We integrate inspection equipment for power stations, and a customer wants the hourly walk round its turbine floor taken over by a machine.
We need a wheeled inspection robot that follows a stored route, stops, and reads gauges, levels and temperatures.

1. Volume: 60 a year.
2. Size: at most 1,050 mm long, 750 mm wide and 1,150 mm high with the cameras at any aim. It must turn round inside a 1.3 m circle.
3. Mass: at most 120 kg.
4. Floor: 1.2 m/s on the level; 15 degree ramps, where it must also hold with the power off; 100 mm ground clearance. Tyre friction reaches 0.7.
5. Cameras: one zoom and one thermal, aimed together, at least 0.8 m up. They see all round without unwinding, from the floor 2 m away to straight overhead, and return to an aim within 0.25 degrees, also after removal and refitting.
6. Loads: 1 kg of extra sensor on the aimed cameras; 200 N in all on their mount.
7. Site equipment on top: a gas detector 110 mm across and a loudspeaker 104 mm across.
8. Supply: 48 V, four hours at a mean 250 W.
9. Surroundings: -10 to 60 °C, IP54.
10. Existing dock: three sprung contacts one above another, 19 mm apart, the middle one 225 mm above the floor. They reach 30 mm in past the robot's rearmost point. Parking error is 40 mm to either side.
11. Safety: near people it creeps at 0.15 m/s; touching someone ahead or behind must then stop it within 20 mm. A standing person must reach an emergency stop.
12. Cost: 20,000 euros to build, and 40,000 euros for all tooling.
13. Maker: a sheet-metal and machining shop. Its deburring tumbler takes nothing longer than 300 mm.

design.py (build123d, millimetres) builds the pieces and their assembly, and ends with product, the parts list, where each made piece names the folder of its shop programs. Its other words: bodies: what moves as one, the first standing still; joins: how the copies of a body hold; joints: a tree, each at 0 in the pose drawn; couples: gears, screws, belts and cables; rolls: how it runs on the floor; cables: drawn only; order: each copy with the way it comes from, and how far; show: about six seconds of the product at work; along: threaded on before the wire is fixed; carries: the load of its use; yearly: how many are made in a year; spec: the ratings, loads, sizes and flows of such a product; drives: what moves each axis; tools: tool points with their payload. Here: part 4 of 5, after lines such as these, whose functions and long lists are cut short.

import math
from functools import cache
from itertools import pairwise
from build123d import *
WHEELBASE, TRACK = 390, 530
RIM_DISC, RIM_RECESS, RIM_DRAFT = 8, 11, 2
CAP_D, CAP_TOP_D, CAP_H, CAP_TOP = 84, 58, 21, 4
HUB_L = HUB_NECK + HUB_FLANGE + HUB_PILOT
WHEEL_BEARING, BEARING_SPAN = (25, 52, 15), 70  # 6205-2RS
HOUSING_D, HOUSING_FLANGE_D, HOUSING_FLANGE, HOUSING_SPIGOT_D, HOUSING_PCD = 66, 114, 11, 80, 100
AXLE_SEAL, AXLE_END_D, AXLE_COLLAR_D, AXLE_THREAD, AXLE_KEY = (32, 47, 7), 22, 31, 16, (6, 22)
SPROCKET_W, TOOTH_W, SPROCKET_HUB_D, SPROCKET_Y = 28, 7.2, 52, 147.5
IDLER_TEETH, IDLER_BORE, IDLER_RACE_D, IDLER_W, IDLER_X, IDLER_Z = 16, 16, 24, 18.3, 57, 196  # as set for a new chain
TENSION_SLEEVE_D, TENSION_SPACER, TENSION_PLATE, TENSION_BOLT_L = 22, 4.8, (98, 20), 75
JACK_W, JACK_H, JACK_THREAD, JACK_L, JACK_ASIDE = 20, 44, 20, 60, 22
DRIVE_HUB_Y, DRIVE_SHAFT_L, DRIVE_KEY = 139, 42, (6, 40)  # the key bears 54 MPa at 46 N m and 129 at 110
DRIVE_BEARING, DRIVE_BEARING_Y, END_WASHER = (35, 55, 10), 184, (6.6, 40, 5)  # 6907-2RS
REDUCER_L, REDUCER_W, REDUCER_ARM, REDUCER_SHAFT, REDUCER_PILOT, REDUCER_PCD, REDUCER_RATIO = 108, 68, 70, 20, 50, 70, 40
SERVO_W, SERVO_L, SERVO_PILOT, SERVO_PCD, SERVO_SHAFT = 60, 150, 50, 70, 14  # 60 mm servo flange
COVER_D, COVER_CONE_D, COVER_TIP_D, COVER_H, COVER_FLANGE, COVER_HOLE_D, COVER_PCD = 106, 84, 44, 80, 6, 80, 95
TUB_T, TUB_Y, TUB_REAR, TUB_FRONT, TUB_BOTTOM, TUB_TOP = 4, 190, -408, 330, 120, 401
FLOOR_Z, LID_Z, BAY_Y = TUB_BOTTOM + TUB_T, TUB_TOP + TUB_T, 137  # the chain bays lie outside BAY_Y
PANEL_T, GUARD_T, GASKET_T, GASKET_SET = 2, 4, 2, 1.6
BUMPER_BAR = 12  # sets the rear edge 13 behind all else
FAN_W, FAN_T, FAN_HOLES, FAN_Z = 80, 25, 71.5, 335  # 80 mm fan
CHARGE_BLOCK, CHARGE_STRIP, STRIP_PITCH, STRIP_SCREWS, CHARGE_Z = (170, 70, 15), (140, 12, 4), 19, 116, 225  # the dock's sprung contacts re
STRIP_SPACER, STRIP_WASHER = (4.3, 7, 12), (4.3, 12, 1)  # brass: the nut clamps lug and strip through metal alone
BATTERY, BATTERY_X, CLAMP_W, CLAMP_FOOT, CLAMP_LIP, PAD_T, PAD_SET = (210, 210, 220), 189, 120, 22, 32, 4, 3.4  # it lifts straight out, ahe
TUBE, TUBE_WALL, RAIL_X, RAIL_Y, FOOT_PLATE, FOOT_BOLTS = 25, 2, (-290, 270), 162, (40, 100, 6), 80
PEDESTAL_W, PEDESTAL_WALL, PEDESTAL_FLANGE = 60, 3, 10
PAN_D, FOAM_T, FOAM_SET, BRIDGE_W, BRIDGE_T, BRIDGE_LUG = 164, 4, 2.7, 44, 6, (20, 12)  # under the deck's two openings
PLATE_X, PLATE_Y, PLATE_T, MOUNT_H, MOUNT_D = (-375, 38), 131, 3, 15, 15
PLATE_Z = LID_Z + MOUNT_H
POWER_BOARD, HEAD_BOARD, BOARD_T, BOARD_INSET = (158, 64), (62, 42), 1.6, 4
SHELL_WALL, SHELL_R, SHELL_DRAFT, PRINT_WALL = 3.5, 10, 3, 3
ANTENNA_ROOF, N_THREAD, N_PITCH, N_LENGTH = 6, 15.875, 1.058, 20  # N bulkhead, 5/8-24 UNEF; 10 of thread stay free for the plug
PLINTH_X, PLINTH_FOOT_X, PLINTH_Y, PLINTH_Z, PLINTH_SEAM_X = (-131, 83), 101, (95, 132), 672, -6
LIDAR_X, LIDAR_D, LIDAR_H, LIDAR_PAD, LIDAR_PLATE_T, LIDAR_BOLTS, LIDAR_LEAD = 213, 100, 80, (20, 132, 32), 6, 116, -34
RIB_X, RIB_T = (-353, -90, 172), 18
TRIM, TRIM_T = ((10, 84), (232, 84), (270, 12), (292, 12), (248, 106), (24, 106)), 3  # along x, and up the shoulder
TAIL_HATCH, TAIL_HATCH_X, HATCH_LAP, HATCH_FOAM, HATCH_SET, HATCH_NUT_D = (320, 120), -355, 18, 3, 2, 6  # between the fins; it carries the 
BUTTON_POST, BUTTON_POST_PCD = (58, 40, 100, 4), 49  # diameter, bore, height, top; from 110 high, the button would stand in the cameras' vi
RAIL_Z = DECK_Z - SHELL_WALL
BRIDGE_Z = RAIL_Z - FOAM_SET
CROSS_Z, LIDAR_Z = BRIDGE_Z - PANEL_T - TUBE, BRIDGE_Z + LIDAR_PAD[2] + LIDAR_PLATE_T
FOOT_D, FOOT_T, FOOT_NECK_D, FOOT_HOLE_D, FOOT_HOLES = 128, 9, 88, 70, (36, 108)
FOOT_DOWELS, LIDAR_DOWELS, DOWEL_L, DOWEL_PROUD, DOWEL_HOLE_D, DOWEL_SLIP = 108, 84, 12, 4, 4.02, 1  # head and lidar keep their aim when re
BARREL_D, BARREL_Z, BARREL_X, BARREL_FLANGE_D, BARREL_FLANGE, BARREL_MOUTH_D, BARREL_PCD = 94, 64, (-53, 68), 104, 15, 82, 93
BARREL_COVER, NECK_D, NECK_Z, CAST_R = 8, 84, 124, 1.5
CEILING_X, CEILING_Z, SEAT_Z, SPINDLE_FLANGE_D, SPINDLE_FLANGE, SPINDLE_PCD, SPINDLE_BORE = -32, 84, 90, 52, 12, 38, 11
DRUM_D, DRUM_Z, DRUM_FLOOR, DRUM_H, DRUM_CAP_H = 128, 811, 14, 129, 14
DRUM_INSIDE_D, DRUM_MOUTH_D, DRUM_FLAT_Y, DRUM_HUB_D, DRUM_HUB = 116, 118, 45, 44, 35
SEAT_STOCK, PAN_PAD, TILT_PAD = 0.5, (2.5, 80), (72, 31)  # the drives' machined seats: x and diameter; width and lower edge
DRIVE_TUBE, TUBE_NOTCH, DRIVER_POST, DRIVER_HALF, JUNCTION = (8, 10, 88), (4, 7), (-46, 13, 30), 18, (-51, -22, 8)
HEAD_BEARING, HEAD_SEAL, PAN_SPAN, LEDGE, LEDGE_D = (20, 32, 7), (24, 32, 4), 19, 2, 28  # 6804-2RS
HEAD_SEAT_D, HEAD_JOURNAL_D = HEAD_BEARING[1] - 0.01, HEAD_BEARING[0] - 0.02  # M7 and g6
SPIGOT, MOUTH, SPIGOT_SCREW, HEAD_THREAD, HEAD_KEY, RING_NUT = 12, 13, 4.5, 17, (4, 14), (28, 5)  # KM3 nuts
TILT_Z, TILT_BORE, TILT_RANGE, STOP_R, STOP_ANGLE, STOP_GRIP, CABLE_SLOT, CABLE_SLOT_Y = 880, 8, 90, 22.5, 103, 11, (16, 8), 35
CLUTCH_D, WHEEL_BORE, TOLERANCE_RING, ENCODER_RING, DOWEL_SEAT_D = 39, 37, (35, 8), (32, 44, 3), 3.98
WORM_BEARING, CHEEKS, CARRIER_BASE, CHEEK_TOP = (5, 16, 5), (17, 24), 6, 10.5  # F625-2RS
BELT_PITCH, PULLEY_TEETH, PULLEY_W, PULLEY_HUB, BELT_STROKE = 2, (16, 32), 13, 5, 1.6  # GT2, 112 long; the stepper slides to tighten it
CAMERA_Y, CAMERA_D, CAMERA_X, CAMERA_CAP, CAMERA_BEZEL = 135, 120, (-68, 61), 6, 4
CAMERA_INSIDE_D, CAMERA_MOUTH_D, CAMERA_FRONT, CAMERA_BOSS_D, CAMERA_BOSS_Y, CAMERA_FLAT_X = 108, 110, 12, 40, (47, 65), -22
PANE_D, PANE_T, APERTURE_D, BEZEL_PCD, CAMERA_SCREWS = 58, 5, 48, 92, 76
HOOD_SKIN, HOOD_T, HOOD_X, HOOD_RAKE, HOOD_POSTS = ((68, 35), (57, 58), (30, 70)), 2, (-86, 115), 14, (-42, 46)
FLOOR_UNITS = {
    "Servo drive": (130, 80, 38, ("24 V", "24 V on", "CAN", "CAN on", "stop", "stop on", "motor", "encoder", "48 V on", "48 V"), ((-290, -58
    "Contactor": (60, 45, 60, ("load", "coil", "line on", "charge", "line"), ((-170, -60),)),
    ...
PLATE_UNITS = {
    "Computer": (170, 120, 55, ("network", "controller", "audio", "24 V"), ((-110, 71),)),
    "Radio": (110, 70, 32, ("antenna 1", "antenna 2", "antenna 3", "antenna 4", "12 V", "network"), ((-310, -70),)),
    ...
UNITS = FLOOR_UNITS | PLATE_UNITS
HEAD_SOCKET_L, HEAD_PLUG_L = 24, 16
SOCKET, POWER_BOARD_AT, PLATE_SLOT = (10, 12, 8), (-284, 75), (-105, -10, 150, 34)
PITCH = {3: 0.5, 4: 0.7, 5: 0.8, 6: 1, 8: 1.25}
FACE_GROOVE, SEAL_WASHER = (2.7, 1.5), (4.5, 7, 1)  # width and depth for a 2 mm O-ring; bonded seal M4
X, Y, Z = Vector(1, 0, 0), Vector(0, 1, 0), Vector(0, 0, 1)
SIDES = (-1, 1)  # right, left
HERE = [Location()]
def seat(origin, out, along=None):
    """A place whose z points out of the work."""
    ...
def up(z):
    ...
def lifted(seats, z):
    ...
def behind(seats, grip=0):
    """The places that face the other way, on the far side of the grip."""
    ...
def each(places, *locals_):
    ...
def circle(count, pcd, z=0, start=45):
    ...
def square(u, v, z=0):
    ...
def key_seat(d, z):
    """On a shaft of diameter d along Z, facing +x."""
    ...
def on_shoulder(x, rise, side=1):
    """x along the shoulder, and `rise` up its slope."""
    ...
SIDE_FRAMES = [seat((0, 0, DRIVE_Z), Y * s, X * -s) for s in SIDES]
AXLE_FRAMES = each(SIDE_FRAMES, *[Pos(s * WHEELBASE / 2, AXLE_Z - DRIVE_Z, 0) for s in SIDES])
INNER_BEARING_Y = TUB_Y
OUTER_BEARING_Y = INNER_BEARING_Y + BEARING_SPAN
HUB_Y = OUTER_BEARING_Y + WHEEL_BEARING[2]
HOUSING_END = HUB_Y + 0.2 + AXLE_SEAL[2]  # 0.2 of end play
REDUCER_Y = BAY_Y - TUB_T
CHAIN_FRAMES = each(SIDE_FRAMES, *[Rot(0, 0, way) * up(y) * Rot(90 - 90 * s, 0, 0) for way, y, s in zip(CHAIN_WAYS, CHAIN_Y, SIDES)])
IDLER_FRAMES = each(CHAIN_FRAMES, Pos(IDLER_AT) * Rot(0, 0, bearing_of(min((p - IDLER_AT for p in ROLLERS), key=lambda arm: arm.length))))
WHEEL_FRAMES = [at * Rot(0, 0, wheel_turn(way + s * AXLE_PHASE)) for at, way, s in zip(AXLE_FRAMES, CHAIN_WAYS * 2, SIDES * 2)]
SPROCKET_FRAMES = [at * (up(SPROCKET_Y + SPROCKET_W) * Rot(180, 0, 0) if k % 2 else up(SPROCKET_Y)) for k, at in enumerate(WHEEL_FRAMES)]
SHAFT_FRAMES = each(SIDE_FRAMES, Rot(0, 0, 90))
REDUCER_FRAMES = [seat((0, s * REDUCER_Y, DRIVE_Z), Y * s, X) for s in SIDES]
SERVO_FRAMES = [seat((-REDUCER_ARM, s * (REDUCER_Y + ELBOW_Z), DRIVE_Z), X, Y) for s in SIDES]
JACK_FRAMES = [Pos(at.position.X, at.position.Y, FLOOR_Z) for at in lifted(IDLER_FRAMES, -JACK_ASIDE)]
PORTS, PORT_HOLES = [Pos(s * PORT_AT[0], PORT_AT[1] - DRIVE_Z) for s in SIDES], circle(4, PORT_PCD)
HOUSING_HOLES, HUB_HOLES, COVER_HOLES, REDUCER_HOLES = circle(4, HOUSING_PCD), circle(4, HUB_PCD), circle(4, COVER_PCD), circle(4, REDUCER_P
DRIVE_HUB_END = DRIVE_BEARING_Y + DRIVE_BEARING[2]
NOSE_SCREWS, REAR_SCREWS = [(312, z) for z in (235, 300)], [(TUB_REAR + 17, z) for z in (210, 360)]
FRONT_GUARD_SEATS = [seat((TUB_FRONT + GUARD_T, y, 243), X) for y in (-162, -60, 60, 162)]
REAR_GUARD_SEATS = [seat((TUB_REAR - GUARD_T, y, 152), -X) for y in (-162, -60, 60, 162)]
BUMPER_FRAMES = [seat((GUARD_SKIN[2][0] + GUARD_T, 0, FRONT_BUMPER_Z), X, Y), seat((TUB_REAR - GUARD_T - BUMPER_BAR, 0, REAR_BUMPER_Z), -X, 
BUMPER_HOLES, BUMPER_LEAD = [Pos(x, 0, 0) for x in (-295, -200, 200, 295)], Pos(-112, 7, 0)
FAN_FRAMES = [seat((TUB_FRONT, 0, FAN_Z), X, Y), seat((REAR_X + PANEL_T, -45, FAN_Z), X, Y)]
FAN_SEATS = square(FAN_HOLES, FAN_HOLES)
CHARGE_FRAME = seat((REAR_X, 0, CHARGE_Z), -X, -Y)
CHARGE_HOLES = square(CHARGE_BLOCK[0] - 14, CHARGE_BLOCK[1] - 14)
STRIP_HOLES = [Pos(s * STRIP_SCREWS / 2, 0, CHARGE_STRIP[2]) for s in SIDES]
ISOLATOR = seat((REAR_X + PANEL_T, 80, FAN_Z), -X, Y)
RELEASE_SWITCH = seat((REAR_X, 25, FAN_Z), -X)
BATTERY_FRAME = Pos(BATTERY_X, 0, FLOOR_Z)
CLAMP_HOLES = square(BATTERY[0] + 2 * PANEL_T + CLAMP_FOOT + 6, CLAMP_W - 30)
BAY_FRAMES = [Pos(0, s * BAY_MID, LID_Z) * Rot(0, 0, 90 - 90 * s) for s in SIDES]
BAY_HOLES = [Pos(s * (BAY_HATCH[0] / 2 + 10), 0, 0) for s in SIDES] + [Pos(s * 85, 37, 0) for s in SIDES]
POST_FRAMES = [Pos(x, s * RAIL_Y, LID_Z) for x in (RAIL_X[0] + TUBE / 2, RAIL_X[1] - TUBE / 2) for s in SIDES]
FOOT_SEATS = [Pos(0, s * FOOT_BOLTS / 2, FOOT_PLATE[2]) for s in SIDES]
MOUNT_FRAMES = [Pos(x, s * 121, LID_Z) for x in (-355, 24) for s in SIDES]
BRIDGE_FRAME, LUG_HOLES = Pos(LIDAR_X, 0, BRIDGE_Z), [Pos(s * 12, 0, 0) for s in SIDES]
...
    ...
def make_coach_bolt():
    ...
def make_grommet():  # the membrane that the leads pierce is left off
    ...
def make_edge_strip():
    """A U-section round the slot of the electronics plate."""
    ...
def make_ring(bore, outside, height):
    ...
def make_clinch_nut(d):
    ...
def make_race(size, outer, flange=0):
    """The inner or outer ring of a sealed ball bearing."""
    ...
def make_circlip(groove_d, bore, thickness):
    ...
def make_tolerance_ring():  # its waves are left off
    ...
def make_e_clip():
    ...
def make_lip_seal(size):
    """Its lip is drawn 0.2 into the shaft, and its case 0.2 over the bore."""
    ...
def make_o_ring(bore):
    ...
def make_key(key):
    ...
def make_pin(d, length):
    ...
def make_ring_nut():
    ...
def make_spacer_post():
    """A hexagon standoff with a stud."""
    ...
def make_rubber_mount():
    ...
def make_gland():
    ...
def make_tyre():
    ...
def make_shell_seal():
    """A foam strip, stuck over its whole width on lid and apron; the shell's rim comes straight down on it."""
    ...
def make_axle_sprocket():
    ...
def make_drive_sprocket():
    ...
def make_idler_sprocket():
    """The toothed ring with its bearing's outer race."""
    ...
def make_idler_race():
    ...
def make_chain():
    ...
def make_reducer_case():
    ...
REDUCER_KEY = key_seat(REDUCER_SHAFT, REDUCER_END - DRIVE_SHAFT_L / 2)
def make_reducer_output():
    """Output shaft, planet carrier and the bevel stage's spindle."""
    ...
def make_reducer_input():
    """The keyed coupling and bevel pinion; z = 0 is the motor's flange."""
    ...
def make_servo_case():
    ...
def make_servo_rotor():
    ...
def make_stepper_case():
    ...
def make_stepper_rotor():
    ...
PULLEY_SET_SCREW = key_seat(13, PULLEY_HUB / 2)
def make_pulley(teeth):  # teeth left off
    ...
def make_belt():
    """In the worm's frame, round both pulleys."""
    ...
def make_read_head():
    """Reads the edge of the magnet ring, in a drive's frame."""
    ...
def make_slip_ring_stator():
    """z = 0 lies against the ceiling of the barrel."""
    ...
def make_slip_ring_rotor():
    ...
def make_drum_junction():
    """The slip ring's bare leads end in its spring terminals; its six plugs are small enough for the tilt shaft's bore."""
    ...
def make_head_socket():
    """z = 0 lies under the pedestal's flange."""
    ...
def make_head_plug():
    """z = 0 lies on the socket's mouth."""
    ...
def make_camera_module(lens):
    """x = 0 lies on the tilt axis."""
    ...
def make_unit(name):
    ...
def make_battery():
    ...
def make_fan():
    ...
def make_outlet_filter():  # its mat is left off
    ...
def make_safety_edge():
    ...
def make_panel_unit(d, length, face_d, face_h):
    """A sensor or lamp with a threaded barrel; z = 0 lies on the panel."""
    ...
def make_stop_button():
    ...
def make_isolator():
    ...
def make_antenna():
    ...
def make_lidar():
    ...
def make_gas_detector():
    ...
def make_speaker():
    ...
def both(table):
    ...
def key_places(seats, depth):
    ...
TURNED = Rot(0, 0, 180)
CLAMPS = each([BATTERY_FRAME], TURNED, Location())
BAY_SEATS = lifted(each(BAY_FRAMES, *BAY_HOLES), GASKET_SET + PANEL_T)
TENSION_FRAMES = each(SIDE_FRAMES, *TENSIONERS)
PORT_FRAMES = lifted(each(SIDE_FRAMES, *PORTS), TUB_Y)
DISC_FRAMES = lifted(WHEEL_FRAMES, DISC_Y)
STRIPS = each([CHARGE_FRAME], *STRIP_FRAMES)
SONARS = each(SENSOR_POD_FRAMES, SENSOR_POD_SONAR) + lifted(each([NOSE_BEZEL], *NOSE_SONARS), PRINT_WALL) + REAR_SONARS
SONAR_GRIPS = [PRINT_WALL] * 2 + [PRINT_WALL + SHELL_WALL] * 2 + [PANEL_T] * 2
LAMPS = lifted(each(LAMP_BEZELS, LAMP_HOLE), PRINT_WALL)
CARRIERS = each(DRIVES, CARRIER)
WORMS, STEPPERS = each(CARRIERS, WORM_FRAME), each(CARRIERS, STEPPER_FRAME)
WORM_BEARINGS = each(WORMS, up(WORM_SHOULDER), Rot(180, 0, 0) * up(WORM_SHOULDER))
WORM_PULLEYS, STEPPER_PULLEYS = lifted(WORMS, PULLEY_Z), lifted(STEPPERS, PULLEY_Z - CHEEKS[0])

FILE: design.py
TILT_BEARINGS = each([DRUM_FRAME], *TILT_SEATS)
HEAD_BEARINGS = [DRUM_FRAME * up(LOWER_BEARING_Z + z) for z in (0, PAN_SPAN)] + TILT_BEARINGS
BARREL_COVER_FRAME, DRUM_CAP_FRAME = BASE_FRAME * BARREL_MOUTH, DRUM_FRAME * up(DRUM_H)

CAMERA_FACES, CAMERA_BACKS = each(HOUSING_FRAMES, CAMERA_FACE), each(HOUSING_FRAMES, CAMERA_BACK)
BOARD_POSTS = each([BARREL_COVER_FRAME * HEAD_BOARD_FRAME], *board_holes(HEAD_BOARD))
SLIP_RING = BASE_FRAME * up(CEILING_Z)
SHELL_TAPPING = [at for s in SIDES for at in POD_SEATS[s] + FIN_SEATS[s] + sum(RIB_SEATS[s], [])] + sum(PLINTH_SEATS, [])


def o_ring_place(at, mouth, spigot):
    return at * up(sum(ring_groove(mouth, spigot)[1:]) / 2)


AT = {
    # tub
    "Belly": HERE,
    "Side wall": [Plane.XZ.offset(y).location for y in (TUB_Y - TUB_T, -TUB_Y)],
    "Inner wall": [Plane.XZ.offset(y).location for y in (BAY_Y - TUB_T, -BAY_Y)],
    "Tub lid": HERE,
    "Housing nut": behind(each(lifted(AXLE_FRAMES, TUB_Y), *HOUSING_HOLES), TUB_T),
    "Drive cover nut": behind(each(lifted(SIDE_FRAMES, TUB_Y), *COVER_HOLES), TUB_T),
    "Port nut": behind(each(PORT_FRAMES, *PORT_HOLES), TUB_T),
    "Flap nut": behind(flap_seats(NOSE_SCREWS + REAR_SCREWS), PANEL_T + TUB_T),
    "Guard nut": behind(FRONT_GUARD_SEATS + REAR_GUARD_SEATS, GUARD_T + TUB_T),
    "Floor nut": behind(each([BATTERY_FRAME], *CLAMP_HOLES), TUB_T),
    "Lid nut": behind(each(BAY_FRAMES, *BAY_HOLES) + MOUNT_FRAMES, TUB_T),
    "Frame nut": behind(each(POST_FRAMES, *FOOT_SEATS), FOOT_PLATE[2] + TUB_T),
    "Nose dam": HERE,
    "Nose apron": HERE,
    "Gland": [GLAND] + APRON_GLANDS,
    "Gland nut": behind([GLAND], TUB_T) + behind(APRON_GLANDS, PANEL_T),
    "Chain gasket": lifted(BAY_FRAMES, (GASKET_SET - GASKET_T) / 2),
    "Chain cover": lifted(BAY_FRAMES, GASKET_SET),
    "Chain cover screw": BAY_SEATS,
    "Port gasket": lifted(PORT_FRAMES, (GASKET_SET - GASKET_T) / 2),
    "Port cover": lifted(PORT_FRAMES, GASKET_SET),
    "Port screw": each(lifted(PORT_FRAMES, GASKET_SET + PANEL_T), *PORT_HOLES),
    "Front guard": HERE,
    "Rear guard": HERE,
    "Guard screw": FRONT_GUARD_SEATS + REAR_GUARD_SEATS,
    "Safety edge": BUMPER_FRAMES,
    "Safety edge screw": behind(each(BUMPER_FRAMES[:1], *BUMPER_HOLES), GUARD_T),
    "Bumper bar": BUMPER_FRAMES[1:],
    "Bumper bar screw": behind(each(BUMPER_FRAMES[1:], *BUMPER_HOLES), BUMPER_BAR + GUARD_T),
    "Nose panel": HERE,
    "Sensor pod": SENSOR_POD_FRAMES,
    "Sensor pod screw": behind(each(SENSOR_POD_FRAMES, *SENSOR_POD_HOLES), PANEL_T),
    "Rear cover": HERE,
    "Rear gasket": [END_VIEW.offset(TUB_REAR - 2.5).location],
    "Flap screw": flap_seats(NOSE_SCREWS) + flap_seats(REAR_SCREWS),
    "Fan": FAN_FRAMES,
    "Fan screw": behind(each(FAN_FRAMES[:1], *FAN_SEATS), TUB_T) + behind(each(FAN_FRAMES[1:], *FAN_SEATS), PANEL_T),
    "Fan nut": each(lifted(FAN_FRAMES, FAN_T), *FAN_SEATS),
    "Charging block": [CHARGE_FRAME],
    "Charging block screw": behind(each([CHARGE_FRAME], *CHARGE_HOLES), PANEL_T),
    "Charging strip": STRIPS,
    "Strip screw": each(STRIPS, *STRIP_HOLES),
    "Strip spacer": behind(each(STRIPS, *STRIP_HOLES), CHARGE_STRIP[2]),
    "Strip washer": behind(each(STRIPS, *STRIP_HOLES), CHARGE_STRIP[2] + STRIP_SPACER[2]),
    "Strip nut": behind(each(STRIPS, *STRIP_HOLES), CHARGE_STRIP[2] + STRIP_SPACER[2] + STRIP_WASHER[2]),
    "Isolator": [ISOLATOR],
    "Release switch": [RELEASE_SWITCH],
    "Ultrasonic sensor": SONARS,
    "Sensor nut": [behind([at], grip)[0] for at, grip in zip(SONARS, SONAR_GRIPS)],
    "Panel nut": behind(LAMPS, PRINT_WALL + SHELL_WALL) + behind([STOP_BUTTON], BUTTON_POST[3]) + [ISOLATOR * up(PANEL_T)] + behind([RELEASE_SWITCH], PANEL_T) + [BASE_FRAME],
    # running gear
    "Bearing housing": lifted(AXLE_FRAMES, TUB_Y),
    "Housing screw": each(lifted(AXLE_FRAMES, TUB_Y + HOUSING_FLANGE), *HOUSING_HOLES),
    "Wheel bearing outer": each(AXLE_FRAMES, up(INNER_BEARING_Y), up(OUTER_BEARING_Y)),
    "Wheel bearing inner": each(WHEEL_FRAMES, up(INNER_BEARING_Y), up(OUTER_BEARING_Y)),
    "Housing circlip": lifted(AXLE_FRAMES, TUB_Y - 2),
    "Axle seal": lifted(AXLE_FRAMES, HOUSING_END - AXLE_SEAL[2]),
    "Axle": lifted(WHEEL_FRAMES, SPROCKET_Y),
    "Axle key": key_places(each(lifted(WHEEL_FRAMES, SPROCKET_Y), *AXLE_KEYS), 3.5),
    "Drive key": key_places(each(lifted(SHAFT_FRAMES, REDUCER_Y), REDUCER_KEY), 3.5),
    "Drive bearing inner": lifted(SHAFT_FRAMES, DRIVE_BEARING_Y),
    "Drive bearing outer": lifted(SHAFT_FRAMES, DRIVE_BEARING_Y),
    "End washer": lifted(SHAFT_FRAMES, DRIVE_HUB_END),
    "End screw": lifted(SHAFT_FRAMES, DRIVE_HUB_END + END_WASHER[2]),
    "Axle sprocket": SPROCKET_FRAMES,
    "Drive sprocket": lifted(SHAFT_FRAMES, SPROCKET_Y),
    "Sprocket set screw": each(SPROCKET_FRAMES, key_seat(AXLE_END_D + 5 + 20, SPROCKET_W / 2)) + each(lifted(SHAFT_FRAMES, SPROCKET_Y), key_seat(REDUCER_SHAFT + 5 + 20, SPROCKET_W / 2)),
    "Hub": lifted(WHEEL_FRAMES, HUB_Y),
    "Hub washer": lifted(WHEEL_FRAMES, HUB_Y + HUB_L),
    "Hub locknut": lifted(WHEEL_FRAMES, HUB_Y + HUB_L + 3),
    "Rim": DISC_FRAMES,
    "Tyre": lifted(WHEEL_FRAMES, TRACK / 2),
    "Wheel screw": each(lifted(DISC_FRAMES, RIM_DISC), *HUB_HOLES),
    "Hub cap": lifted(DISC_FRAMES, RIM_DISC),
    "Hub cap screw": lifted(DISC_FRAMES, RIM_DISC + CAP_H),
    "Chain": CHAIN_FRAMES,
    "Idler sprocket": IDLER_FRAMES,
    "Idler race": IDLER_FRAMES,
    "Tension sleeve": IDLER_FRAMES,
    "Tension spacer": lifted(IDLER_FRAMES, IDLER_W / 2),
    "Jack block": JACK_FRAMES,
    "Jack screw": behind(lifted(JACK_FRAMES, IDLER_Z - TENSION_SLEEVE_D / 2 - FLOOR_Z), JACK_L),
    "Tension plate": behind(lifted(TENSION_FRAMES, REDUCER_Y)) + lifted(TENSION_FRAMES, TUB_Y),
    "Tension bolt": behind(lifted(TENSION_FRAMES, REDUCER_Y - PANEL_T)),
    "Tension nut": lifted(TENSION_FRAMES, TUB_Y + PANEL_T),
    "Reducer case": REDUCER_FRAMES,
    "Reducer output": lifted(SHAFT_FRAMES, REDUCER_Y),
    "Reducer input": behind(SERVO_FRAMES),
    "Reducer screw with thread lock": each(lifted(REDUCER_FRAMES, TUB_T), *REDUCER_HOLES),
    "Servo stator": SERVO_FRAMES,
    "Servo rotor": SERVO_FRAMES,
    "Servo screw": behind(each(SERVO_FRAMES, *circle(4, SERVO_PCD)), 8),
    "Drive cover": lifted(SIDE_FRAMES, TUB_Y),
    "Drive cover screw": each(lifted(SIDE_FRAMES, TUB_Y + COVER_FLANGE), *COVER_HOLES),
    # battery and electrics
    "Battery tray": [BATTERY_FRAME],
    "Battery pad": lifted(CLAMPS, PANEL_T + (PAD_SET - PAD_T) / 2) + lifted(CLAMPS, CLAMP_TOP - (PAD_SET + PAD_T) / 2),
    "Battery": [BATTERY_FRAME * up(PANEL_T + PAD_SET)],
    "Battery clamp": CLAMPS,
    "Clamp screw": each([BATTERY_FRAME * up(2 * PANEL_T)], *CLAMP_HOLES),
    **{name: unit_frames(name) for name in UNITS},
    "Floor unit screw": behind(unit_seats(FLOOR_UNITS), TUB_T),
    "Plate unit screw": behind(unit_seats(PLATE_UNITS), PLATE_T),
    "Electronics plate": HERE,
    "Edge strip": HERE,
    "Rubber mount": MOUNT_FRAMES,
    "Mount screw": lifted(MOUNT_FRAMES, MOUNT_H + PLATE_T),
    "Board standoff": POWER_STANDOFFS,
    "Distribution board": [Pos(*POWER_BOARD_AT, PLATE_Z + 10)],
    "Board screw": lifted(POWER_STANDOFFS, 10 + BOARD_T) + lifted(BOARD_POSTS, 8 + BOARD_T),
    # upper frame
    "Frame foot": POST_FRAMES,
    "Frame post": lifted(POST_FRAMES, FOOT_PLATE[2]),
    "Frame rail": [seat((RAIL_X[0], s * RAIL_Y, RAIL_Z - TUBE / 2), X, Z) for s in SIDES],
    "Frame cross": [seat((s * (PEDESTAL_W + TUBE) / 2, -CROSS_L / 2, CROSS_Z + TUBE / 2), Y, Z) for s in SIDES],
    "Pedestal tube": [up(CROSS_Z)],
    "Deck pan": [up(BRIDGE_Z)],
    "Deck gasket": [up(BRIDGE_Z)],
    "Bridge lug": each([BRIDGE_FRAME * up(-BRIDGE_T)], *LUG_FRAMES),
    "Lidar bridge": [BRIDGE_FRAME],
    "Bridge screw": each([BRIDGE_FRAME], *BRIDGE_HOLES),
    "Lidar gasket": [BRIDGE_FRAME],
    "Pedestal flange": [up(PLINTH_Z - PEDESTAL_FLANGE)],
    "Lidar pad": [LIDAR_FRAME * up(-LIDAR_PLATE_T)],
    "Locating dowel": each([BASE_FRAME * up(DOWEL_PROUD - DOWEL_L)], *FOOT_PINS) + each([LIDAR_FRAME * up(DOWEL_PROUD - DOWEL_L - LIDAR_PLATE_T)], *LIDAR_PINS),
    "Head socket": [BASE_FRAME * up(-PEDESTAL_FLANGE)],
    "Head plug": [BASE_FRAME * up(HEAD_SOCKET_L - PEDESTAL_FLANGE)],
    "Frame screw": each(POST_FRAMES, *FOOT_SEATS),
    "Rivet nut": lifted(DECK_SEATS, -SHELL_WALL - 12),
    # shell
    "Shell seal": HERE,
    "Shell": HERE,
    "Shell washer": DECK_SEATS,
    "Shell screw": lifted(DECK_SEATS, 2),
    "Grommet": GROMMETS,
    "Pod left": HERE, "Pod right": HERE, "Fin left": HERE, "Fin right": HERE, "Plinth rear": HERE, "Plinth front": HERE,
    "Side panel left": HERE, "Side panel right": HERE, "Front cap left": HERE, "Front cap right": HERE, "Tail cap left": HERE, "Tail cap right": HERE,
    "Panel rib": [Pos(2 * RIB_X[1], 0, 0) * TURNED, Location()],
    "Fairing screw": behind(SHELL_TAPPING, SHELL_WALL),
    "Side panel screw": both(PANEL_SEATS),
    "Trim": [on_shoulder(0, 0, s) * up(TRIM_T / 2) * Rot(90 + 90 * s, 0, 0) for s in SIDES],
    "Lamp bezel": LAMP_BEZELS,
    "Bezel screw": lifted(each(LAMP_BEZELS, LAMP_BEZEL_SCREW), PRINT_WALL),
    "Bezel nut": behind(each(LAMP_BEZELS, LAMP_BEZEL_SCREW), SHELL_WALL),
    "Nose bezel": [NOSE_BEZEL],
    "Headlamp": LAMPS,
    "Tail lens": [at * up(TRIM_T / 2) * Rot(90 + 90 * s, 0, 0) for at, s in zip(MARKERS, SIDES)],
    "Marker lamp": lifted(MARKERS, TRIM_T),
    "Marker nut": behind(MARKERS, SHELL_WALL),
    "Stop button": [STOP_BUTTON],
    "Button post": [HATCH_TOP],
    "Button post screw": behind(each([HATCH_TOP], *BUTTON_POST_HOLES), PANEL_T),
    "Tail hatch": [HATCH_FRAME * up(HATCH_SET)],
    "Hatch gasket": [HATCH_FRAME * up(HATCH_SET - HATCH_FOAM)],
    "Hatch nut": behind(each([HATCH_FRAME], *HATCH_HOLES)),
    "Hatch screw": each([HATCH_TOP], *HATCH_HOLES),
    "Outlet filter": [OUTLET_FRAME],
    "Outlet screw": behind(each([OUTLET_FRAME], *OUTLET_SCREWS), SHELL_WALL),
    "Antenna": both(ANTENNA_SEATS),
    "Antenna nut": behind(both(ANTENNA_SEATS), ANTENNA_ROOF),
    "Gas detector": [GAS_FRAME],
    "Loudspeaker": [SPEAKER_FRAME],
    "Deck unit screw": behind(each([GAS_FRAME], *GAS_HOLES), SHELL_WALL) + behind(each([SPEAKER_FRAME], *SPEAKER_HOLES), PRINT_WALL),
    "Lidar plate": [LIDAR_FRAME],
    "Lidar": [LIDAR_FRAME],
    "Lidar screw": behind(each([LIDAR_FRAME], *LIDAR_HOLES), LIDAR_PLATE_T),
    "Lidar plate screw": each([LIDAR_FRAME], *LIDAR_PAD_HOLES),
    # head
    "Head base": [BASE_FRAME],
    "Foot O-ring": [BASE_FRAME * up(FACE_GROOVE[1] / 2)],
    "Head bolt": each([BASE_FRAME], *square(*FOOT_HOLES, FOOT_T)),
    "Barrel cover": [BARREL_COVER_FRAME],
    "Barrel O-ring": [o_ring_place(BARREL_COVER_FRAME, BARREL_MOUTH_D, 8)],
    "Barrel screw": each([BARREL_COVER_FRAME * up(BARREL_COVER)], *BARREL_HOLES),
    "Board post": BOARD_POSTS,
    "Head controller": [BARREL_COVER_FRAME * HEAD_BOARD_FRAME * up(8)],
    "Slip ring stator": [SLIP_RING],
    "Slip ring rotor": [SLIP_RING],
    "Drive tube": [SLIP_RING * up(0.5)],
    "Driver post": each([DRUM_FRAME * up(-SEAT_STOCK)], *DRIVER_HOLES),
    "Tube driver": [DRUM_FRAME * up(DRIVER_Z)],
    "Drum junction": [DRUM_FRAME * up(DRIVER_Z + PANEL_T)],
    "Junction screw": each([DRUM_FRAME * up(DRIVER_Z + PANEL_T + JUNCTION[2])], *DRIVER_HOLES),
    "Pan spindle": [up(SPINDLE_Z) * PAN_DRIVE],
    "Spindle O-ring": [up(SPINDLE_Z + sum(SPINDLE_GROOVE[1:]) / 2)],
    "Spindle screw": behind(each([SLIP_RING], *SPINDLE_HOLES), 4),
    "Drum": [DRUM_FRAME],
    "Head bearing outer": HEAD_BEARINGS,
    "Head bearing inner": HEAD_BEARINGS,
    "Bearing spacer": [DRUM_FRAME * up(LOWER_BEARING_Z + HEAD_BEARING[2])],
    "Inner spacer": [DRUM_FRAME * up(LOWER_BEARING_Z + HEAD_BEARING[2])],
    "Drum circlip": [DRUM_FRAME * up(LOWER_BEARING_Z - 1.2)],
    "Head seal": behind([DRUM_FRAME * up(HEAD_SEAL[2] - DRUM_HUB)]) + lifted(TILT_BEARINGS, HEAD_BEARING[2] + 2),
    "Clutch hub": DRIVES,
    "Tolerance ring": lifted(DRIVES, CLUTCH_GROOVE[1] + 0.1),
    "Worm wheel": DRIVES,
    "Head key": key_places([up(SPINDLE_Z) * PAN_DRIVE * SPINDLE_KEY] + each([TILT_FRAME], *TILT_KEYS), 2.5),
    "Clutch set screw": [DRIVES[1] * CLUTCH_SET_SCREW * up(8 - (CLUTCH_D - HEAD_JOURNAL_D) / 2)],
    "Encoder ring": lifted(DRIVES, ENCODER_Z),
    "Encoder read head": DRIVES,
    "Ring nut": [DRIVES[0] * up(WHEEL_TOP)] + behind(each(HOUSING_FRAMES, CAMERA_BOSS), CAMERA_BOSS_Y[1] - CAMERA_BOSS_Y[0]),
    "Stop pin": [DRIVES[1] * STOP_PIN * up(-8.5)],
    "Stop post": each([DRIVES[1] * up(-STOP_GRIP)], *STOP_POSTS),
    "Worm carrier": CARRIERS,
    "Carrier dowel": lifted(each(CARRIERS, *CARRIER_PINS), -STOP_GRIP),
    "Drive screw": lifted(each([DRUM_FRAME], *DRUM_SCREWS), SEAL_WASHER[2]),
    "Drive screw seal": each([DRUM_FRAME], *DRUM_SCREWS),
    "Worm": WORMS,
    "Worm bearing outer": WORM_BEARINGS,
    "Worm bearing inner": WORM_BEARINGS,
    "Worm clip": each(WORMS, up(-WORM_BEARING_END - 0.7), up(WORM_BEARING_END)),
    "Worm pulley": WORM_PULLEYS,
    "Stepper pulley": STEPPER_PULLEYS,
    "Pulley set screw": each(WORM_PULLEYS + STEPPER_PULLEYS, PULLEY_SET_SCREW),
    "Belt": lifted(WORM_PULLEYS, PULLEY_HUB + 1),
    "Stepper stator": STEPPERS,
    "Stepper rotor": STEPPERS,
    "Stepper screw": each(STEPPERS, *STEPPER_SEATS),
    "Drum cap": [DRUM_CAP_FRAME],
    "Drum O-ring": [o_ring_place(DRUM_CAP_FRAME, DRUM_MOUTH_D, SPIGOT)],
    "Cap screw": each([DRUM_CAP_FRAME], *cap_screws(DRUM_D)) + each(CAMERA_BACKS, *cap_screws(CAMERA_D)),
    "Tilt shaft": [TILT_FRAME],
    "Seal sleeve": behind(lifted(TILT_BEARINGS, HEAD_BEARING[2] + SLEEVE_L + 0.1)),
    "Camera housing right": HOUSING_FRAMES[:1],
    "Camera housing left": HOUSING_FRAMES[1:],
    "Boss O-ring": each(HOUSING_FRAMES, CAMERA_BOSS * up(-FACE_GROOVE[1] / 2)),
    "Thermal camera": CAMERA_FRAMES[:1],
    "Zoom camera": CAMERA_FRAMES[1:],
    "Camera screw": each(lifted(CAMERA_FACES, SEAL_WASHER[2] - CAMERA_SCREW_SEAT), *MODULE_HOLES),
    "Camera screw seal": each(lifted(CAMERA_FACES, -CAMERA_SCREW_SEAT), *MODULE_HOLES),
    "Window gasket": lifted(CAMERA_FACES, (GASKET_SET - GASKET_T) / 2 - PANE_RECESS),
    "Germanium window": lifted(CAMERA_FACES[:1], -PANE_T),
    "Glass window": lifted(CAMERA_FACES[1:], -PANE_T),
    "Camera bezel": CAMERA_FACES,
    "Camera bezel screw": each(lifted(CAMERA_FACES, CAMERA_BEZEL), *BEZEL_HOLES),
    "Camera cap": CAMERA_BACKS,
    "Camera O-ring": [o_ring_place(at, CAMERA_MOUTH_D, SPIGOT) for at in CAMERA_BACKS],
    "Hood": CAMERA_FRAMES,
    "Hood screw": each(lifted(CAMERA_FRAMES, HOOD_T), *HOOD_SEATS),
}

SCREWS = {
    "Chain cover screw": "ISO7380 M4x12", "Guard screw": "ISO7380 M6x12", "Safety edge screw": "ISO7380 M5x12", "Sensor pod screw": "TAPPING 4.2x13",
    "Flap screw": "ISO7380 M5x10", "Fan screw": "ISO7380 M4x35", "Charging block screw": "TAPPING 4.2x13", "Strip screw": "ISO10642 M4x25",
    "Housing screw": "ISO4762 M6x20", "Sprocket set screw": "ISO4026 M6x10", "Wheel screw": "ISO7380 M8x20", "Hub cap screw": "ISO10642 M5x12",
    "Bridge screw": "ISO10642 M5x16", "Reducer screw with thread lock": "ISO7380 M6x12", "Servo screw": "ISO4762 M4x16", "Drive cover screw": "ISO7380 M4x12",
    "Clamp screw": "ISO7380 M6x12", "Floor unit screw": "ISO7380 M4x10", "Plate unit screw": "ISO7380 M4x10", "Mount screw": "ISO7380 M4x8",
    "Board screw": "ISO7380 M3x6", "Frame screw": "ISO4762 M6x16", "Shell screw": "ISO7380 M5x16", "Fairing screw": "TAPPING 4.2x13",
    "Side panel screw": "TAPPING 4.2x13", "Bezel screw": "ISO7380 M4x16", "Deck unit screw": "ISO7380 M4x10", "Lidar screw": "ISO7380 M4x12",
    "Lidar plate screw": "ISO7380 M6x16", "Head bolt": "ISO4017 M6x20", "Barrel screw": "ISO4762 M4x16", "Spindle screw": "ISO4762 M4x16",
    "Clutch set screw": "ISO4026 M4x8", "Drive screw": "ISO4762 M4x16", "Pulley set screw": "ISO4026 M3x4", "Stepper screw": "ISO4762 M3x10",
    "Cap screw": "ISO7380 M3x10", "Camera screw": "ISO4762 M4x16", "Camera bezel screw": "ISO10642 M3x10", "Hood screw": "ISO7380 M4x8",
    "Port screw": "ISO7380 M4x10", "Bumper bar screw": "ISO7380 M5x25", "End screw": "ISO4762 M6x30", "Jack screw": f"ISO4026 M8x{JACK_L}",
    "Button post screw": "ISO7380 M4x8", "Hatch screw": "ISO7380 M4x16", "Outlet screw": "ISO7380 M4x10", "Junction screw": "ISO7380 M4x16",
}


def placed(name, piece=None):
    return [at * (make_screw(SCREWS[name]) if piece is None else piece) for at in AT[name]]


if __name__ == "__main__":
    assembly = Compound(children=[
        *placed("Belly", make_belly()),  # Belly
        *placed("Side wall", make_side_wall()),  # Side wall
        *placed("Inner wall", make_inner_wall()),  # Inner wall
        *placed("Tub lid", make_tub_lid()),  # Tub lid
        *placed("Housing nut", make_clinch_nut(6)),  # Housing nut
        *placed("Drive cover nut", make_clinch_nut(4)),  # Drive cover nut
        *placed("Port nut", make_clinch_nut(4)),  # Port nut
        *placed("Flap nut", make_clinch_nut(5)),  # Flap nut
        *placed("Guard nut", make_clinch_nut(6)),  # Guard nut
        *placed("Floor nut", make_clinch_nut(6)),  # Floor nut
        *placed("Lid nut", make_clinch_nut(4)),  # Lid nut
        *placed("Frame nut", make_clinch_nut(6)),  # Frame nut
        *placed("Nose dam", make_nose_dam()),  # Nose dam
        *placed("Nose apron", make_nose_apron()),  # Nose apron
        *placed("Gland", make_gland()),  # Gland
        *placed("Gland nut", make_nut(12, 17, 3)),  # Gland nut
        *placed("Chain gasket", make_chain_gasket()),  # Chain gasket
        *placed("Chain cover", make_chain_cover()),  # Chain cover
        *placed("Chain cover screw"),  # Chain cover screw
        *placed("Port gasket", make_port_gasket()),  # Port gasket
        *placed("Port cover", make_port_cover()),  # Port cover
        *placed("Port screw"),  # Port screw

        *placed("Front guard", make_front_guard()),  # Front guard
        *placed("Rear guard", make_rear_guard()),  # Rear guard
        *placed("Guard screw"),  # Guard screw
        *placed("Safety edge", make_safety_edge()),  # Safety edge
        *placed("Safety edge screw"),  # Safety edge screw
        *placed("Bumper bar", make_bumper_bar()),  # Bumper bar
        *placed("Bumper bar screw"),  # Bumper bar screw
        *placed("Nose panel", make_nose_panel()),  # Nose panel
        *placed("Sensor pod", make_sensor_pod()),  # Sensor pod
        *placed("Sensor pod screw"),  # Sensor pod screw
        *placed("Rear cover", make_rear_cover()),  # Rear cover
        *placed("Rear gasket", make_rear_gasket()),  # Rear gasket
        *placed("Flap screw"),  # Flap screw
        *placed("Fan", make_fan()),  # Fan
        *placed("Fan screw"),  # Fan screw
        *placed("Fan nut", make_lock_nut(4)),  # Fan nut
        *placed("Charging block", make_charging_block()),  # Charging block
        *placed("Charging block screw"),  # Charging block screw
        *placed("Charging strip", make_charging_strip()),  # Charging strip
        *placed("Strip screw"),  # Strip screw
        *placed("Strip spacer", make_ring(*STRIP_SPACER)),  # Strip spacer
        *placed("Strip washer", make_ring(*STRIP_WASHER)),  # Strip washer
        *placed("Strip nut", make_lock_nut(4)),  # Strip nut
        *placed("Isolator", make_isolator()),  # Isolator
        *placed("Release switch", make_panel_unit(22, 30, 29, 10)),  # Release switch
        *placed("Ultrasonic sensor", make_panel_unit(18, 22, 26, 3)),  # Ultrasonic sensor
        *placed("Sensor nut", make_nut(18, 24, 4)),  # Sensor nut
        *placed("Panel nut", make_nut(22, 27, 5)),  # Panel nut
        *placed("Bearing housing", make_bearing_housing()),  # Bearing housing
        *placed("Housing screw"),  # Housing screw
        *placed("Wheel bearing outer", make_race(WHEEL_BEARING, True)),  # Wheel bearing outer
        *placed("Wheel bearing inner", make_race(WHEEL_BEARING, False)),  # Wheel bearing inner
        *placed("Housing circlip", make_circlip(HOUSING_GROOVE[0], 46, 2)),  # Housing circlip
        *placed("Axle seal", make_lip_seal(AXLE_SEAL)),  # Axle seal
        *placed("Axle", make_axle()),  # Axle
        *placed("Axle key", make_key(AXLE_KEY)),  # Axle key
        *placed("Axle sprocket", make_axle_sprocket()),  # Axle sprocket
        *placed("Drive sprocket", make_drive_sprocket()),  # Drive sprocket
        *placed("Drive key", make_key(DRIVE_KEY)),  # Drive key
        *placed("Drive bearing inner", make_race(DRIVE_BEARING, False)),  # Drive bearing inner
        *placed("Drive bearing outer", make_race(DRIVE_BEARING, True)),  # Drive bearing outer
        *placed("End washer", make_ring(*END_WASHER)),  # End washer
        *placed("End screw"),  # End screw
        *placed("Sprocket set screw"),  # Sprocket set screw
        *placed("Hub", make_hub()),  # Hub
        *placed("Hub washer", make_ring(17, 30, 3)),  # Hub washer
        *placed("Hub locknut", make_nut(AXLE_THREAD, 24, 13)),  # Hub locknut
        *placed("Rim", make_rim()),  # Rim
        *placed("Tyre", make_tyre()),  # Tyre
        *placed("Wheel screw"),  # Wheel screw
        *placed("Hub cap", make_hub_cap()),  # Hub cap
        *placed("Hub cap screw"),  # Hub cap screw
        *placed("Chain", make_chain()),  # Chain
        *placed("Idler sprocket", make_idler_sprocket()),  # Idler sprocket
        *placed("Idler race", make_idler_race()),  # Idler race
        *placed("Tension sleeve", make_tension_sleeve()),  # Tension sleeve
        *placed("Tension spacer", make_tension_spacer()),  # Tension spacer
        *placed("Jack block", make_jack_block()),  # Jack block
        *placed("Jack screw"),  # Jack screw
        *placed("Tension plate", make_tension_plate()),  # Tension plate
        *placed("Tension bolt", make_coach_bolt()),  # Tension bolt
        *placed("Tension nut", make_lock_nut(8)),  # Tension nut
        *placed("Reducer case", make_reducer_case()),  # Reducer case
        *placed("Reducer output", make_reducer_output()),  # Reducer output
        *placed("Reducer input", make_reducer_input()),  # Reducer input
        *placed("Reducer screw with thread lock"),  # Reducer screw with thread lock
        *placed("Servo stator", make_servo_case()),  # Servo stator
        *placed("Servo rotor", make_servo_rotor()),  # Servo rotor
        *placed("Servo screw"),  # Servo screw
        *placed("Drive cover", make_drive_cover()),  # Drive cover
        *placed("Drive cover screw"),  # Drive cover screw
        *placed("Battery tray", make_battery_tray()),  # Battery tray
        *placed("Battery pad", make_battery_pad()),  # Battery pad
        *placed("Battery", make_battery()),  # Battery
        *placed("Battery clamp", make_battery_clamp()),  # Battery clamp
        *placed("Clamp screw"),  # Clamp screw
        *placed("Servo drive", make_unit("Servo drive")),  # Servo drive
        *placed("Contactor", make_unit("Contactor")),  # Contactor
        *placed("Brake chopper", make_unit("Brake chopper")),  # Brake chopper
        *placed("Brake module", make_unit("Brake module")),  # Brake module
        *placed("Charge switch", make_unit("Charge switch")),  # Charge switch
        *placed("Main fuse", make_unit("Main fuse")),  # Main fuse
        *placed("Converter 24 V", make_unit("Converter 24 V")),  # Converter 24 V
        *placed("Converter 12 V", make_unit("Converter 12 V")),  # Converter 12 V
        *placed("Computer", make_unit("Computer")),  # Computer
        *placed("Radio", make_unit("Radio")),  # Radio
        *placed("Ethernet switch", make_unit("Ethernet switch")),  # Ethernet switch
        *placed("Motion controller", make_unit("Motion controller")),  # Motion controller
        *placed("Safety relay", make_unit("Safety relay")),  # Safety relay
        *placed("Shell socket", make_unit("Shell socket")),  # Shell socket
        *placed("Inertial unit", make_unit("Inertial unit")),  # Inertial unit
        *placed("Floor unit screw"),  # Floor unit screw
        *placed("Plate unit screw"),  # Plate unit screw
        *placed("Electronics plate", make_electronics_plate()),  # Electronics plate
        *placed("Edge strip", make_edge_strip()),  # Edge strip
        *placed("Rubber mount", make_rubber_mount()),  # Rubber mount
        *placed("Mount screw"),  # Mount screw
        *placed("Board standoff", make_ring(3, 4.2, 10)),  # Board standoff
        *placed("Distribution board", make_distribution_board()),  # Distribution board
        *placed("Board screw"),  # Board screw
        *placed("Frame foot", make_frame_foot()),  # Frame foot
        *placed("Frame post", make_frame_post()),  # Frame post
        *placed("Frame rail", make_frame_rail()),  # Frame rail
        *placed("Frame cross", make_frame_cross()),  # Frame cross
        *placed("Pedestal tube", make_pedestal_tube()),  # Pedestal tube
        *placed("Deck pan", make_deck_pan()),  # Deck pan
        *placed("Deck gasket", make_deck_gasket()),  # Deck gasket
        *placed("Bridge lug", make_bridge_lug()),  # Bridge lug
        *placed("Lidar bridge", make_lidar_bridge()),  # Lidar bridge
        *placed("Bridge screw"),  # Bridge screw
        *placed("Lidar gasket", make_lidar_gasket()),  # Lidar gasket
        *placed("Pedestal flange", make_pedestal_flange()),  # Pedestal flange
        *placed("Lidar pad", make_lidar_pad()),  # Lidar pad
        *placed("Locating dowel", make_pin(4, DOWEL_L)),  # Locating dowel
        *placed("Head socket", make_head_socket()),  # Head socket
        *placed("Head plug", make_head_plug()),  # Head plug
        *placed("Frame screw"),  # Frame screw
        *placed("Rivet nut", make_ring(5, RIVET_NUT_D, 12)),  # Rivet nut
        *placed("Shell seal", make_shell_seal()),  # Shell seal
        *placed("Shell", make_shell()),  # Shell
        *placed("Shell washer", make_ring(5.3, 15, 2)),  # Shell washer
        *placed("Shell screw"),  # Shell screw
        *placed("Grommet", make_grommet()),  # Grommet
        *placed("Pod left", make_pod_left()),  # Pod left
        *placed("Pod right", make_pod_right()),  # Pod right
        *placed("Fin left", make_fin_left()),  # Fin left
        *placed("Fin right", make_fin_right()),  # Fin right
        *placed("Plinth rear", make_plinth_rear()),  # Plinth rear
        *placed("Plinth front", make_plinth_front()),  # Plinth front
        *placed("Side panel left", make_side_panel_left()),  # Side panel left
        *placed("Side panel right", make_side_panel_right()),  # Side panel right
        *placed("Front cap left", make_front_cap_left()),  # Front cap left
        *placed("Front cap right", make_front_cap_right()),  # Front cap right
        *placed("Tail cap left", make_tail_cap_left()),  # Tail cap left
        *placed("Tail cap right", make_tail_cap_right()),  # Tail cap right
        *placed("Panel rib", make_panel_rib()),  # Panel rib
        *placed("Fairing screw"),  # Fairing screw
        *placed("Side panel screw"),  # Side panel screw
        *placed("Trim", make_trim()),  # Trim
        *placed("Lamp bezel", make_lamp_bezel()),  # Lamp bezel
        *placed("Bezel screw"),  # Bezel screw
        *placed("Bezel nut", make_lock_nut(4)),  # Bezel nut
        *placed("Nose bezel", make_nose_bezel()),  # Nose bezel
        *placed("Headlamp", make_panel_unit(22, 25, 36, 7)),  # Headlamp
        *placed("Tail lens", make_tail_lens()),  # Tail lens
        *placed("Marker lamp", make_panel_unit(10, 12, 18, 5)),  # Marker lamp
        *placed("Marker nut", make_nut(10, 13, 3)),  # Marker nut
        *placed("Stop button", make_stop_button()),  # Stop button
        *placed("Button post", make_button_post()),  # Button post
        *placed("Button post screw"),  # Button post screw
        *placed("Tail hatch", make_tail_hatch()),  # Tail hatch
        *placed("Hatch gasket", make_hatch_gasket()),  # Hatch gasket
        *placed("Hatch nut", make_ring(4, HATCH_NUT_D, 10)),  # Hatch nut
        *placed("Hatch screw"),  # Hatch screw
        *placed("Outlet filter", make_outlet_filter()),  # Outlet filter
        *placed("Outlet screw"),  # Outlet screw
        *placed("Antenna", make_antenna()),  # Antenna
        *placed("Antenna nut", make_nut(N_THREAD, 19, 4)),  # Antenna nut
        *placed("Gas detector", make_gas_detector()),  # Gas detector
        *placed("Loudspeaker", make_speaker()),  # Loudspeaker
        *placed("Deck unit screw"),  # Deck unit screw
        *placed("Lidar plate", make_lidar_plate()),  # Lidar plate
        *placed("Lidar", make_lidar()),  # Lidar
        *placed("Lidar screw"),  # Lidar screw
        *placed("Lidar plate screw"),  # Lidar plate screw
        *placed("Head base", make_head_base()),  # Head base
        *placed("Foot O-ring", make_o_ring(FOOT_RING)),  # Foot O-ring
        *placed("Head bolt"),  # Head bolt
        *placed("Barrel cover", make_barrel_cover()),  # Barrel cover
        *placed("Barrel O-ring", make_o_ring(BARREL_MOUTH_D - 4)),  # Barrel O-ring
        *placed("Barrel screw"),  # Barrel screw
        *placed("Board post", make_spacer_post()),  # Board post
        *placed("Head controller", make_head_controller()),  # Head controller
        *placed("Slip ring stator", make_slip_ring_stator()),  # Slip ring stator
        *placed("Slip ring rotor", make_slip_ring_rotor()),  # Slip ring rotor
        *placed("Drive tube", make_drive_tube()),  # Drive tube
        *placed("Driver post", make_nut(4, 7, DRIVER_POST[2])),  # Driver post
        *placed("Tube driver", make_tube_driver()),  # Tube driver
        *placed("Drum junction", make_drum_junction()),  # Drum junction
        *placed("Junction screw"),  # Junction screw
        *placed("Pan spindle", make_pan_spindle()),  # Pan spindle
        *placed("Spindle O-ring", make_o_ring(SPINDLE_FLANGE_D - 4)),  # Spindle O-ring
        *placed("Spindle screw"),  # Spindle screw
        *placed("Drum", make_drum()),  # Drum
        *placed("Head bearing outer", make_race(HEAD_BEARING, True)),  # Head bearing outer
        *placed("Head bearing inner", make_race(HEAD_BEARING, False)),  # Head bearing inner
        *placed("Bearing spacer", make_bearing_spacer()),  # Bearing spacer
        *placed("Inner spacer", make_inner_spacer()),  # Inner spacer
        *placed("Drum circlip", make_circlip(DRUM_GROOVE[0], 27.5, 1.2)),  # Drum circlip
        *placed("Head seal", make_lip_seal(HEAD_SEAL)),  # Head seal
        *placed("Clutch hub", make_clutch_hub()),  # Clutch hub
        *placed("Tolerance ring", make_tolerance_ring()),  # Tolerance ring
        *placed("Worm wheel", make_worm_wheel()),  # Worm wheel
        *placed("Head key", make_key(HEAD_KEY)),  # Head key
        *placed("Clutch set screw"),  # Clutch set screw
        *placed("Encoder ring", make_ring(*ENCODER_RING)),  # Encoder ring
        *placed("Encoder read head", make_read_head()),  # Encoder read head
        *placed("Ring nut", make_ring_nut()),  # Ring nut
        *placed("Stop pin", make_pin(4, 14)),  # Stop pin
        *placed("Stop post", make_pin(4, 20)),  # Stop post
        *placed("Worm carrier", make_worm_carrier()),  # Worm carrier
        *placed("Carrier dowel", make_pin(4, 16)),  # Carrier dowel
        *placed("Drive screw"),  # Drive screw
        *placed("Drive screw seal", make_ring(*SEAL_WASHER)),  # Drive screw seal
        *placed("Worm", make_worm()),  # Worm
        *placed("Worm bearing outer", make_race(WORM_BEARING, True, 18)),  # Worm bearing outer
        *placed("Worm bearing inner", make_race(WORM_BEARING, False)),  # Worm bearing inner
        *placed("Worm clip", make_e_clip()),  # Worm clip
        *placed("Worm pulley", make_pulley(PULLEY_TEETH[1])),  # Worm pulley
        *placed("Stepper pulley", make_pulley(PULLEY_TEETH[0])),  # Stepper pulley
        *placed("Pulley set screw"),  # Pulley set screw
        *placed("Belt", make_belt()),  # Belt
        *placed("Stepper stator", make_stepper_case()),  # Stepper stator
        *placed("Stepper rotor", make_stepper_rotor()),  # Stepper rotor
        *placed("Stepper screw"),  # Stepper screw
        *placed("Drum cap", make_drum_cap()),  # Drum cap
        *placed("Drum O-ring", make_o_ring(DRUM_MOUTH_D - 4)),  # Drum O-ring
        *placed("Cap screw"),  # Cap screw
        *placed("Tilt shaft", make_tilt_shaft()),  # Tilt shaft
        *placed("Seal sleeve", make_seal_sleeve()),  # Seal sleeve
        *placed("Camera housing right", make_camera_housing_right()),  # Camera housing right
        *placed("Camera housing left", make_camera_housing_left()),  # Camera housing left
        *placed("Boss O-ring", make_o_ring(BOSS_RING)),  # Boss O-ring
        *placed("Thermal camera", make_camera_module(34)),  # Thermal camera
        *placed("Zoom camera", make_camera_module(44)),  # Zoom camera
        *placed("Camera screw"),  # Camera screw
        *placed("Camera screw seal", make_ring(*SEAL_WASHER)),  # Camera screw seal
        *placed("Window gasket", make_window_gasket()),  # Window gasket
        *placed("Germanium window", make_pin(PANE_D, PANE_T)),  # Germanium window
        *placed("Glass window", make_pin(PANE_D, PANE_T)),  # Glass window
        *placed("Camera bezel", make_camera_bezel()),  # Camera bezel
        *placed("Camera bezel screw"),  # Camera bezel screw
        *placed("Camera cap", make_camera_cap()),  # Camera cap
        *placed("Camera O-ring", make_o_ring(CAMERA_MOUTH_D - 4)),  # Camera O-ring
        *placed("Hood", make_hood()),  # Hood
        *placed("Hood screw"),  # Hood screw
    ])


# ================================================================ the product
def made(material, finish, *names, **more):
    return {name: {"folder": name.lower().replace(" ", "_"), "material": material, "finish": finish, **more} for name in names}


def thread(male, d, at, start, end, pitch=None):
    return {"male": male, "d": d, "pitch": pitch or PITCH[d], "from": list((at * up(start)).position), "to": list((at * up(end)).position)}


def threads(seats, d, depth):
    return [thread(False, d, at, 0, -depth) for at in seats]


def bought(name, what, finish, material, grams=None, **more):
    return {name: {"bought": what, "finish": finish, "material": material, **({"grams": grams} if grams else {}), **more}}


def unit(name, what, finish, grams):
    return bought(name, what, finish, "aluminium", grams, threads=threads(behind(unit_holes(name)), 4, 9))


def standard(what, *names, **more):
    return {name: {"bought": what, **more} for name in names}


SHEET, BAR, CASTING, STEEL, STAINLESS = "aluminium 5052-H32", "aluminium 6061-T6", "aluminium A356", "steel", "stainless steel 304"
BLACK, GREY, PALE, RED, BRIGHT = "#1d1f22 paint", "#a9a9ad paint", "#e4e0c4 paint", "#a3182c paint", "polished aluminium"
O = Location()
REDUCER = "right-angle planetary reducer 40:1, size 70, 50 N m rated, 150 N m peak"
SERVO = "servo motor 400 W 48 V, 1.27 N m at 3000 rpm, with 17-bit encoder and 1.3 N m brake"
STEPPER = "stepper motor NEMA 17, 24 V, 0.16 N m, with encoder and RS485 driver"
SLIP = "capsule slip ring, 18 ways of 2 A, for 100 Mbit Ethernet"
OUTSIDE_SCREWS = ("Hub cap screw", "Bezel screw", "Head bolt", "Barrel screw", "Cap screw", "Camera bezel screw", "Hood screw")
CAMERA_THREADS = threads(each([CAMERA_FACE * up(-CAMERA_FRONT)], *MODULE_HOLES), 4, 10)

PIECES = {
    **made(SHEET, BLACK, "Belly", "Side wall", "Inner wall", "Tub lid", "Nose dam", "Nose apron", "Rear cover", "Side panel left", "Side panel right", "Port cover", "Tail hatch"),
    **made(SHEET, "aluminium", "Tube driver", "Chain cover", "Battery tray", "Battery clamp", "Electronics plate", "Deck pan"),
    **made(SHEET, "black anodised aluminium", "Tension plate"),
    **made(SHEET, GREY, "Nose panel"),
    **made(SHEET, "#9b9a96 paint", "Hood"),
    **made("mild steel S235", GREY, "Front guard"),
    **made("mild steel S235", BLACK, "Rear guard"),
    **made("aluminium 6063-T6", "aluminium", "Frame post", "Frame rail", "Frame cross", "Pedestal tube", "Lidar pad", "Bridge lug", "Jack block", "Bumper bar"),
    **made(BAR, "aluminium", "Frame foot", "Pedestal flange", "Lidar bridge", "Worm carrier", "Bearing spacer", "Inner spacer"),
    **made(BAR, BRIGHT, "Barrel cover", "Drum cap", "Camera cap", "Camera bezel"),
    **made(BAR, "black anodised aluminium", "Bearing housing"),
    **made(BAR, PALE, "Hub cap"),
    **made(BAR, "#33383a paint", "Drive cover"),
    **made(BAR, "#4a4d50 paint", "Lidar plate"),
    **made(BAR, "#d9a514 paint", "Button post"),
    **made(CASTING, BRIGHT, "Head base", "Drum", "Camera housing left", "Camera housing right"),
    **made(CASTING, PALE, "Rim"),
    **made("steel C45", "zinc steel", "Axle", threads=[thread(True, AXLE_THREAD, O, AXLE_RELIEF[2], AXLE_L, 1.5)]),
    **made("steel C45", "zinc steel", "Hub"),
    **made("alloy steel 42CrMo4", "steel", "Worm"),
    **made(STAINLESS, "stainless steel", "Seal sleeve", "Drive tube"),
    **made("stainless steel 303", "stainless steel", "Clutch hub", "Tension sleeve", "Tension spacer"),
    **made("stainless steel 303", "stainless steel", "Pan spindle", threads=[thread(True, HEAD_THREAD, O, SPINDLE_RELIEF[2], SPINDLE_L, 1)]),
    **made("stainless steel 303", "stainless steel", "Tilt shaft", threads=[thread(True, HEAD_THREAD, O, s * TILT_RELIEF[2], s * TILT_END, 1) for s in SIDES]),
    **made("copper", "nickel", "Charging strip"),
    **made("ABS", BLACK, "Shell"),
    **made("PA12", BLACK, "Pod left", "Pod right", "Fin left", "Fin right", "Plinth rear", "Plinth front", "Sensor pod", "Panel rib"),
    **made("PA12", RED, "Front cap left", "Front cap right", "Tail cap left", "Tail cap right"),
    **made("PA12", GREY, "Lamp bezel", "Nose bezel"),
    **made("acrylic", "#a3182c plastic", "Trim", "Tail lens"),
    **made("acetal (POM)", "black plastic", "Charging block"),
    **made("rubber EPDM", "black rubber", "Chain gasket", "Port gasket", "Battery pad", "Window gasket"),
    **made("foam", "black rubber", "Rear gasket", "Deck gasket", "Lidar gasket", "Hatch gasket"),
    **made("FR4", "green plastic", "Distribution board", "Head controller"),
    # standard parts
    **{name: {"bought": size} for name, size in SCREWS.items()},
    **{name: {"bought": SCREWS[name], "finish": "stainless steel", "material": STAINLESS} for name in OUTSIDE_SCREWS},
    **standard(SCREWS["Strip screw"], "Strip screw", finish="nickel", material="brass"),
    **standard(f"ISO2338 4x{DOWEL_L}", "Locating dowel"),
    **standard("ISO2338 4x16", "Carrier dowel"),
    **standard("CLINCH M4", "Drive cover nut", "Port nut", "Lid nut"),
    **standard("CLINCH M5", "Flap nut"),
    **standard("CLINCH M6", "Housing nut", "Guard nut", "Floor nut", "Frame nut"),
    **standard("ISO10511 M4", "Strip nut", "Bezel nut", "Fan nut"),
    **standard("ISO7040 M8", "Tension nut"),
    **standard("ISO7089 M16", "Hub washer"),
    **standard("STANDOFF M3x10", "Board standoff"),
    **standard("BEARING 6205", "Wheel bearing outer", "Wheel bearing inner"),
    **standard("BEARING 6804", "Head bearing outer", "Head bearing inner"),
    **standard("DIN6799 4", "Worm clip"),
    **standard(f"ORING {BARREL_MOUTH_D - 4}x2", "Barrel O-ring"),
    **standard(f"ORING {DRUM_MOUTH_D - 4}x2", "Drum O-ring"),
    **standard(f"ORING {CAMERA_MOUTH_D - 4}x2", "Camera O-ring"),
    **standard(f"ORING {FOOT_RING}x2", "Foot O-ring"),
    **standard(f"ORING {SPINDLE_FLANGE_D - 4}x2", "Spindle O-ring"),
    **standard(f"ORING {BOSS_RING}x2", "Boss O-ring"),
    **standard("bonded seal M4, 4.5x7x1", "Drive screw seal", "Camera screw seal", finish="stainless steel", material=STAINLESS),
    **bought("Stop pin", "hardened dowel ISO 8734 4x14", "steel", "hardened steel"),
    **bought("Stop post", "hardened dowel ISO 8734 4x20", "steel", "hardened steel"),
    **bought("Tension bolt", f"coach bolt DIN 603 M8x{TENSION_BOLT_L}", "zinc steel", STEEL, threads=[thread(True, 8, O, 22 - TENSION_BOLT_L, -TENSION_BOLT_L)]),
    **bought("Tolerance ring", "tolerance ring 35x8, slips at 8 N m", "steel", "spring steel", 2, flexible=True),
    **bought("Grommet", "membrane grommet for a 16 hole", "black rubber", "rubber", 2, flexible=True),
    **bought("Edge strip", "edge protection strip for 3 mm sheet, 350 long", "black rubber", "rubber", 6, flexible=True),
    **standard("flanged ball bearing F625-2RS", "Worm bearing outer", "Worm bearing inner", finish="steel", material=STEEL),
    **standard("ball bearing 6907-2RS, 35x55x10", "Drive bearing outer", "Drive bearing inner", finish="steel", material=STEEL),
    **standard("idler sprocket 08B-1, 16 teeth, hardened, on its sealed ball bearing, bore 16", "Idler sprocket", "Idler race", finish="blackened steel", material=STEEL),
    **bought("End washer", "shaft end washer GB/T 892 B40", "zinc steel", STEEL),
    **bought("Strip spacer", "tinned brass spacer 4.3x7x12", "nickel", "brass"),
    **bought("Strip washer", "tinned brass washer ISO 7093 M4", "nickel", "brass"),
    **bought("Hatch nut", "splaying rivet nut M4 for plastics", "aluminium", "aluminium", threads=[thread(False, 4, O, 0, 10)]),
    **bought("Driver post", "hexagon standoff M4x30, female-female", "brass", "brass", threads=[thread(False, 4, O, 0, DRIVER_POST[2])]),
    **bought("Hub locknut", "prevailing-torque nut DIN 980 M16x1.5", "zinc steel", STEEL, threads=[thread(False, AXLE_THREAD, O, 0, 13, 1.5)]),
    **bought("Ring nut", "bearing locknut KM3, M17x1", "steel", STEEL, threads=[thread(False, HEAD_THREAD, O, 0, RING_NUT[1], 1)]),
    **bought("Sensor nut", "panel nut M18x1", "nickel", "brass", threads=[thread(False, 18, O, 0, 4, 1)]),
    **bought("Panel nut", "panel nut M22x1.5", "nickel", "brass", threads=[thread(False, 22, O, 0, 5, 1.5)]),
    **bought("Marker nut", "panel nut M10x1", "nickel", "brass", threads=[thread(False, 10, O, 0, 3, 1)]),
    **bought("Antenna nut", "N bulkhead nut 5/8-24 UNEF", "nickel", "brass", threads=[thread(False, N_THREAD, O, 0, 4, N_PITCH)]),
    **bought("Rivet nut", "knurled flush rivet nut M5", "zinc steel", STEEL, threads=[thread(False, 5, O, 0, 12)]),
    **bought("Shell washer", "sealing washer M5, 15 wide, with a bonded EPDM face", "stainless steel", STAINLESS),
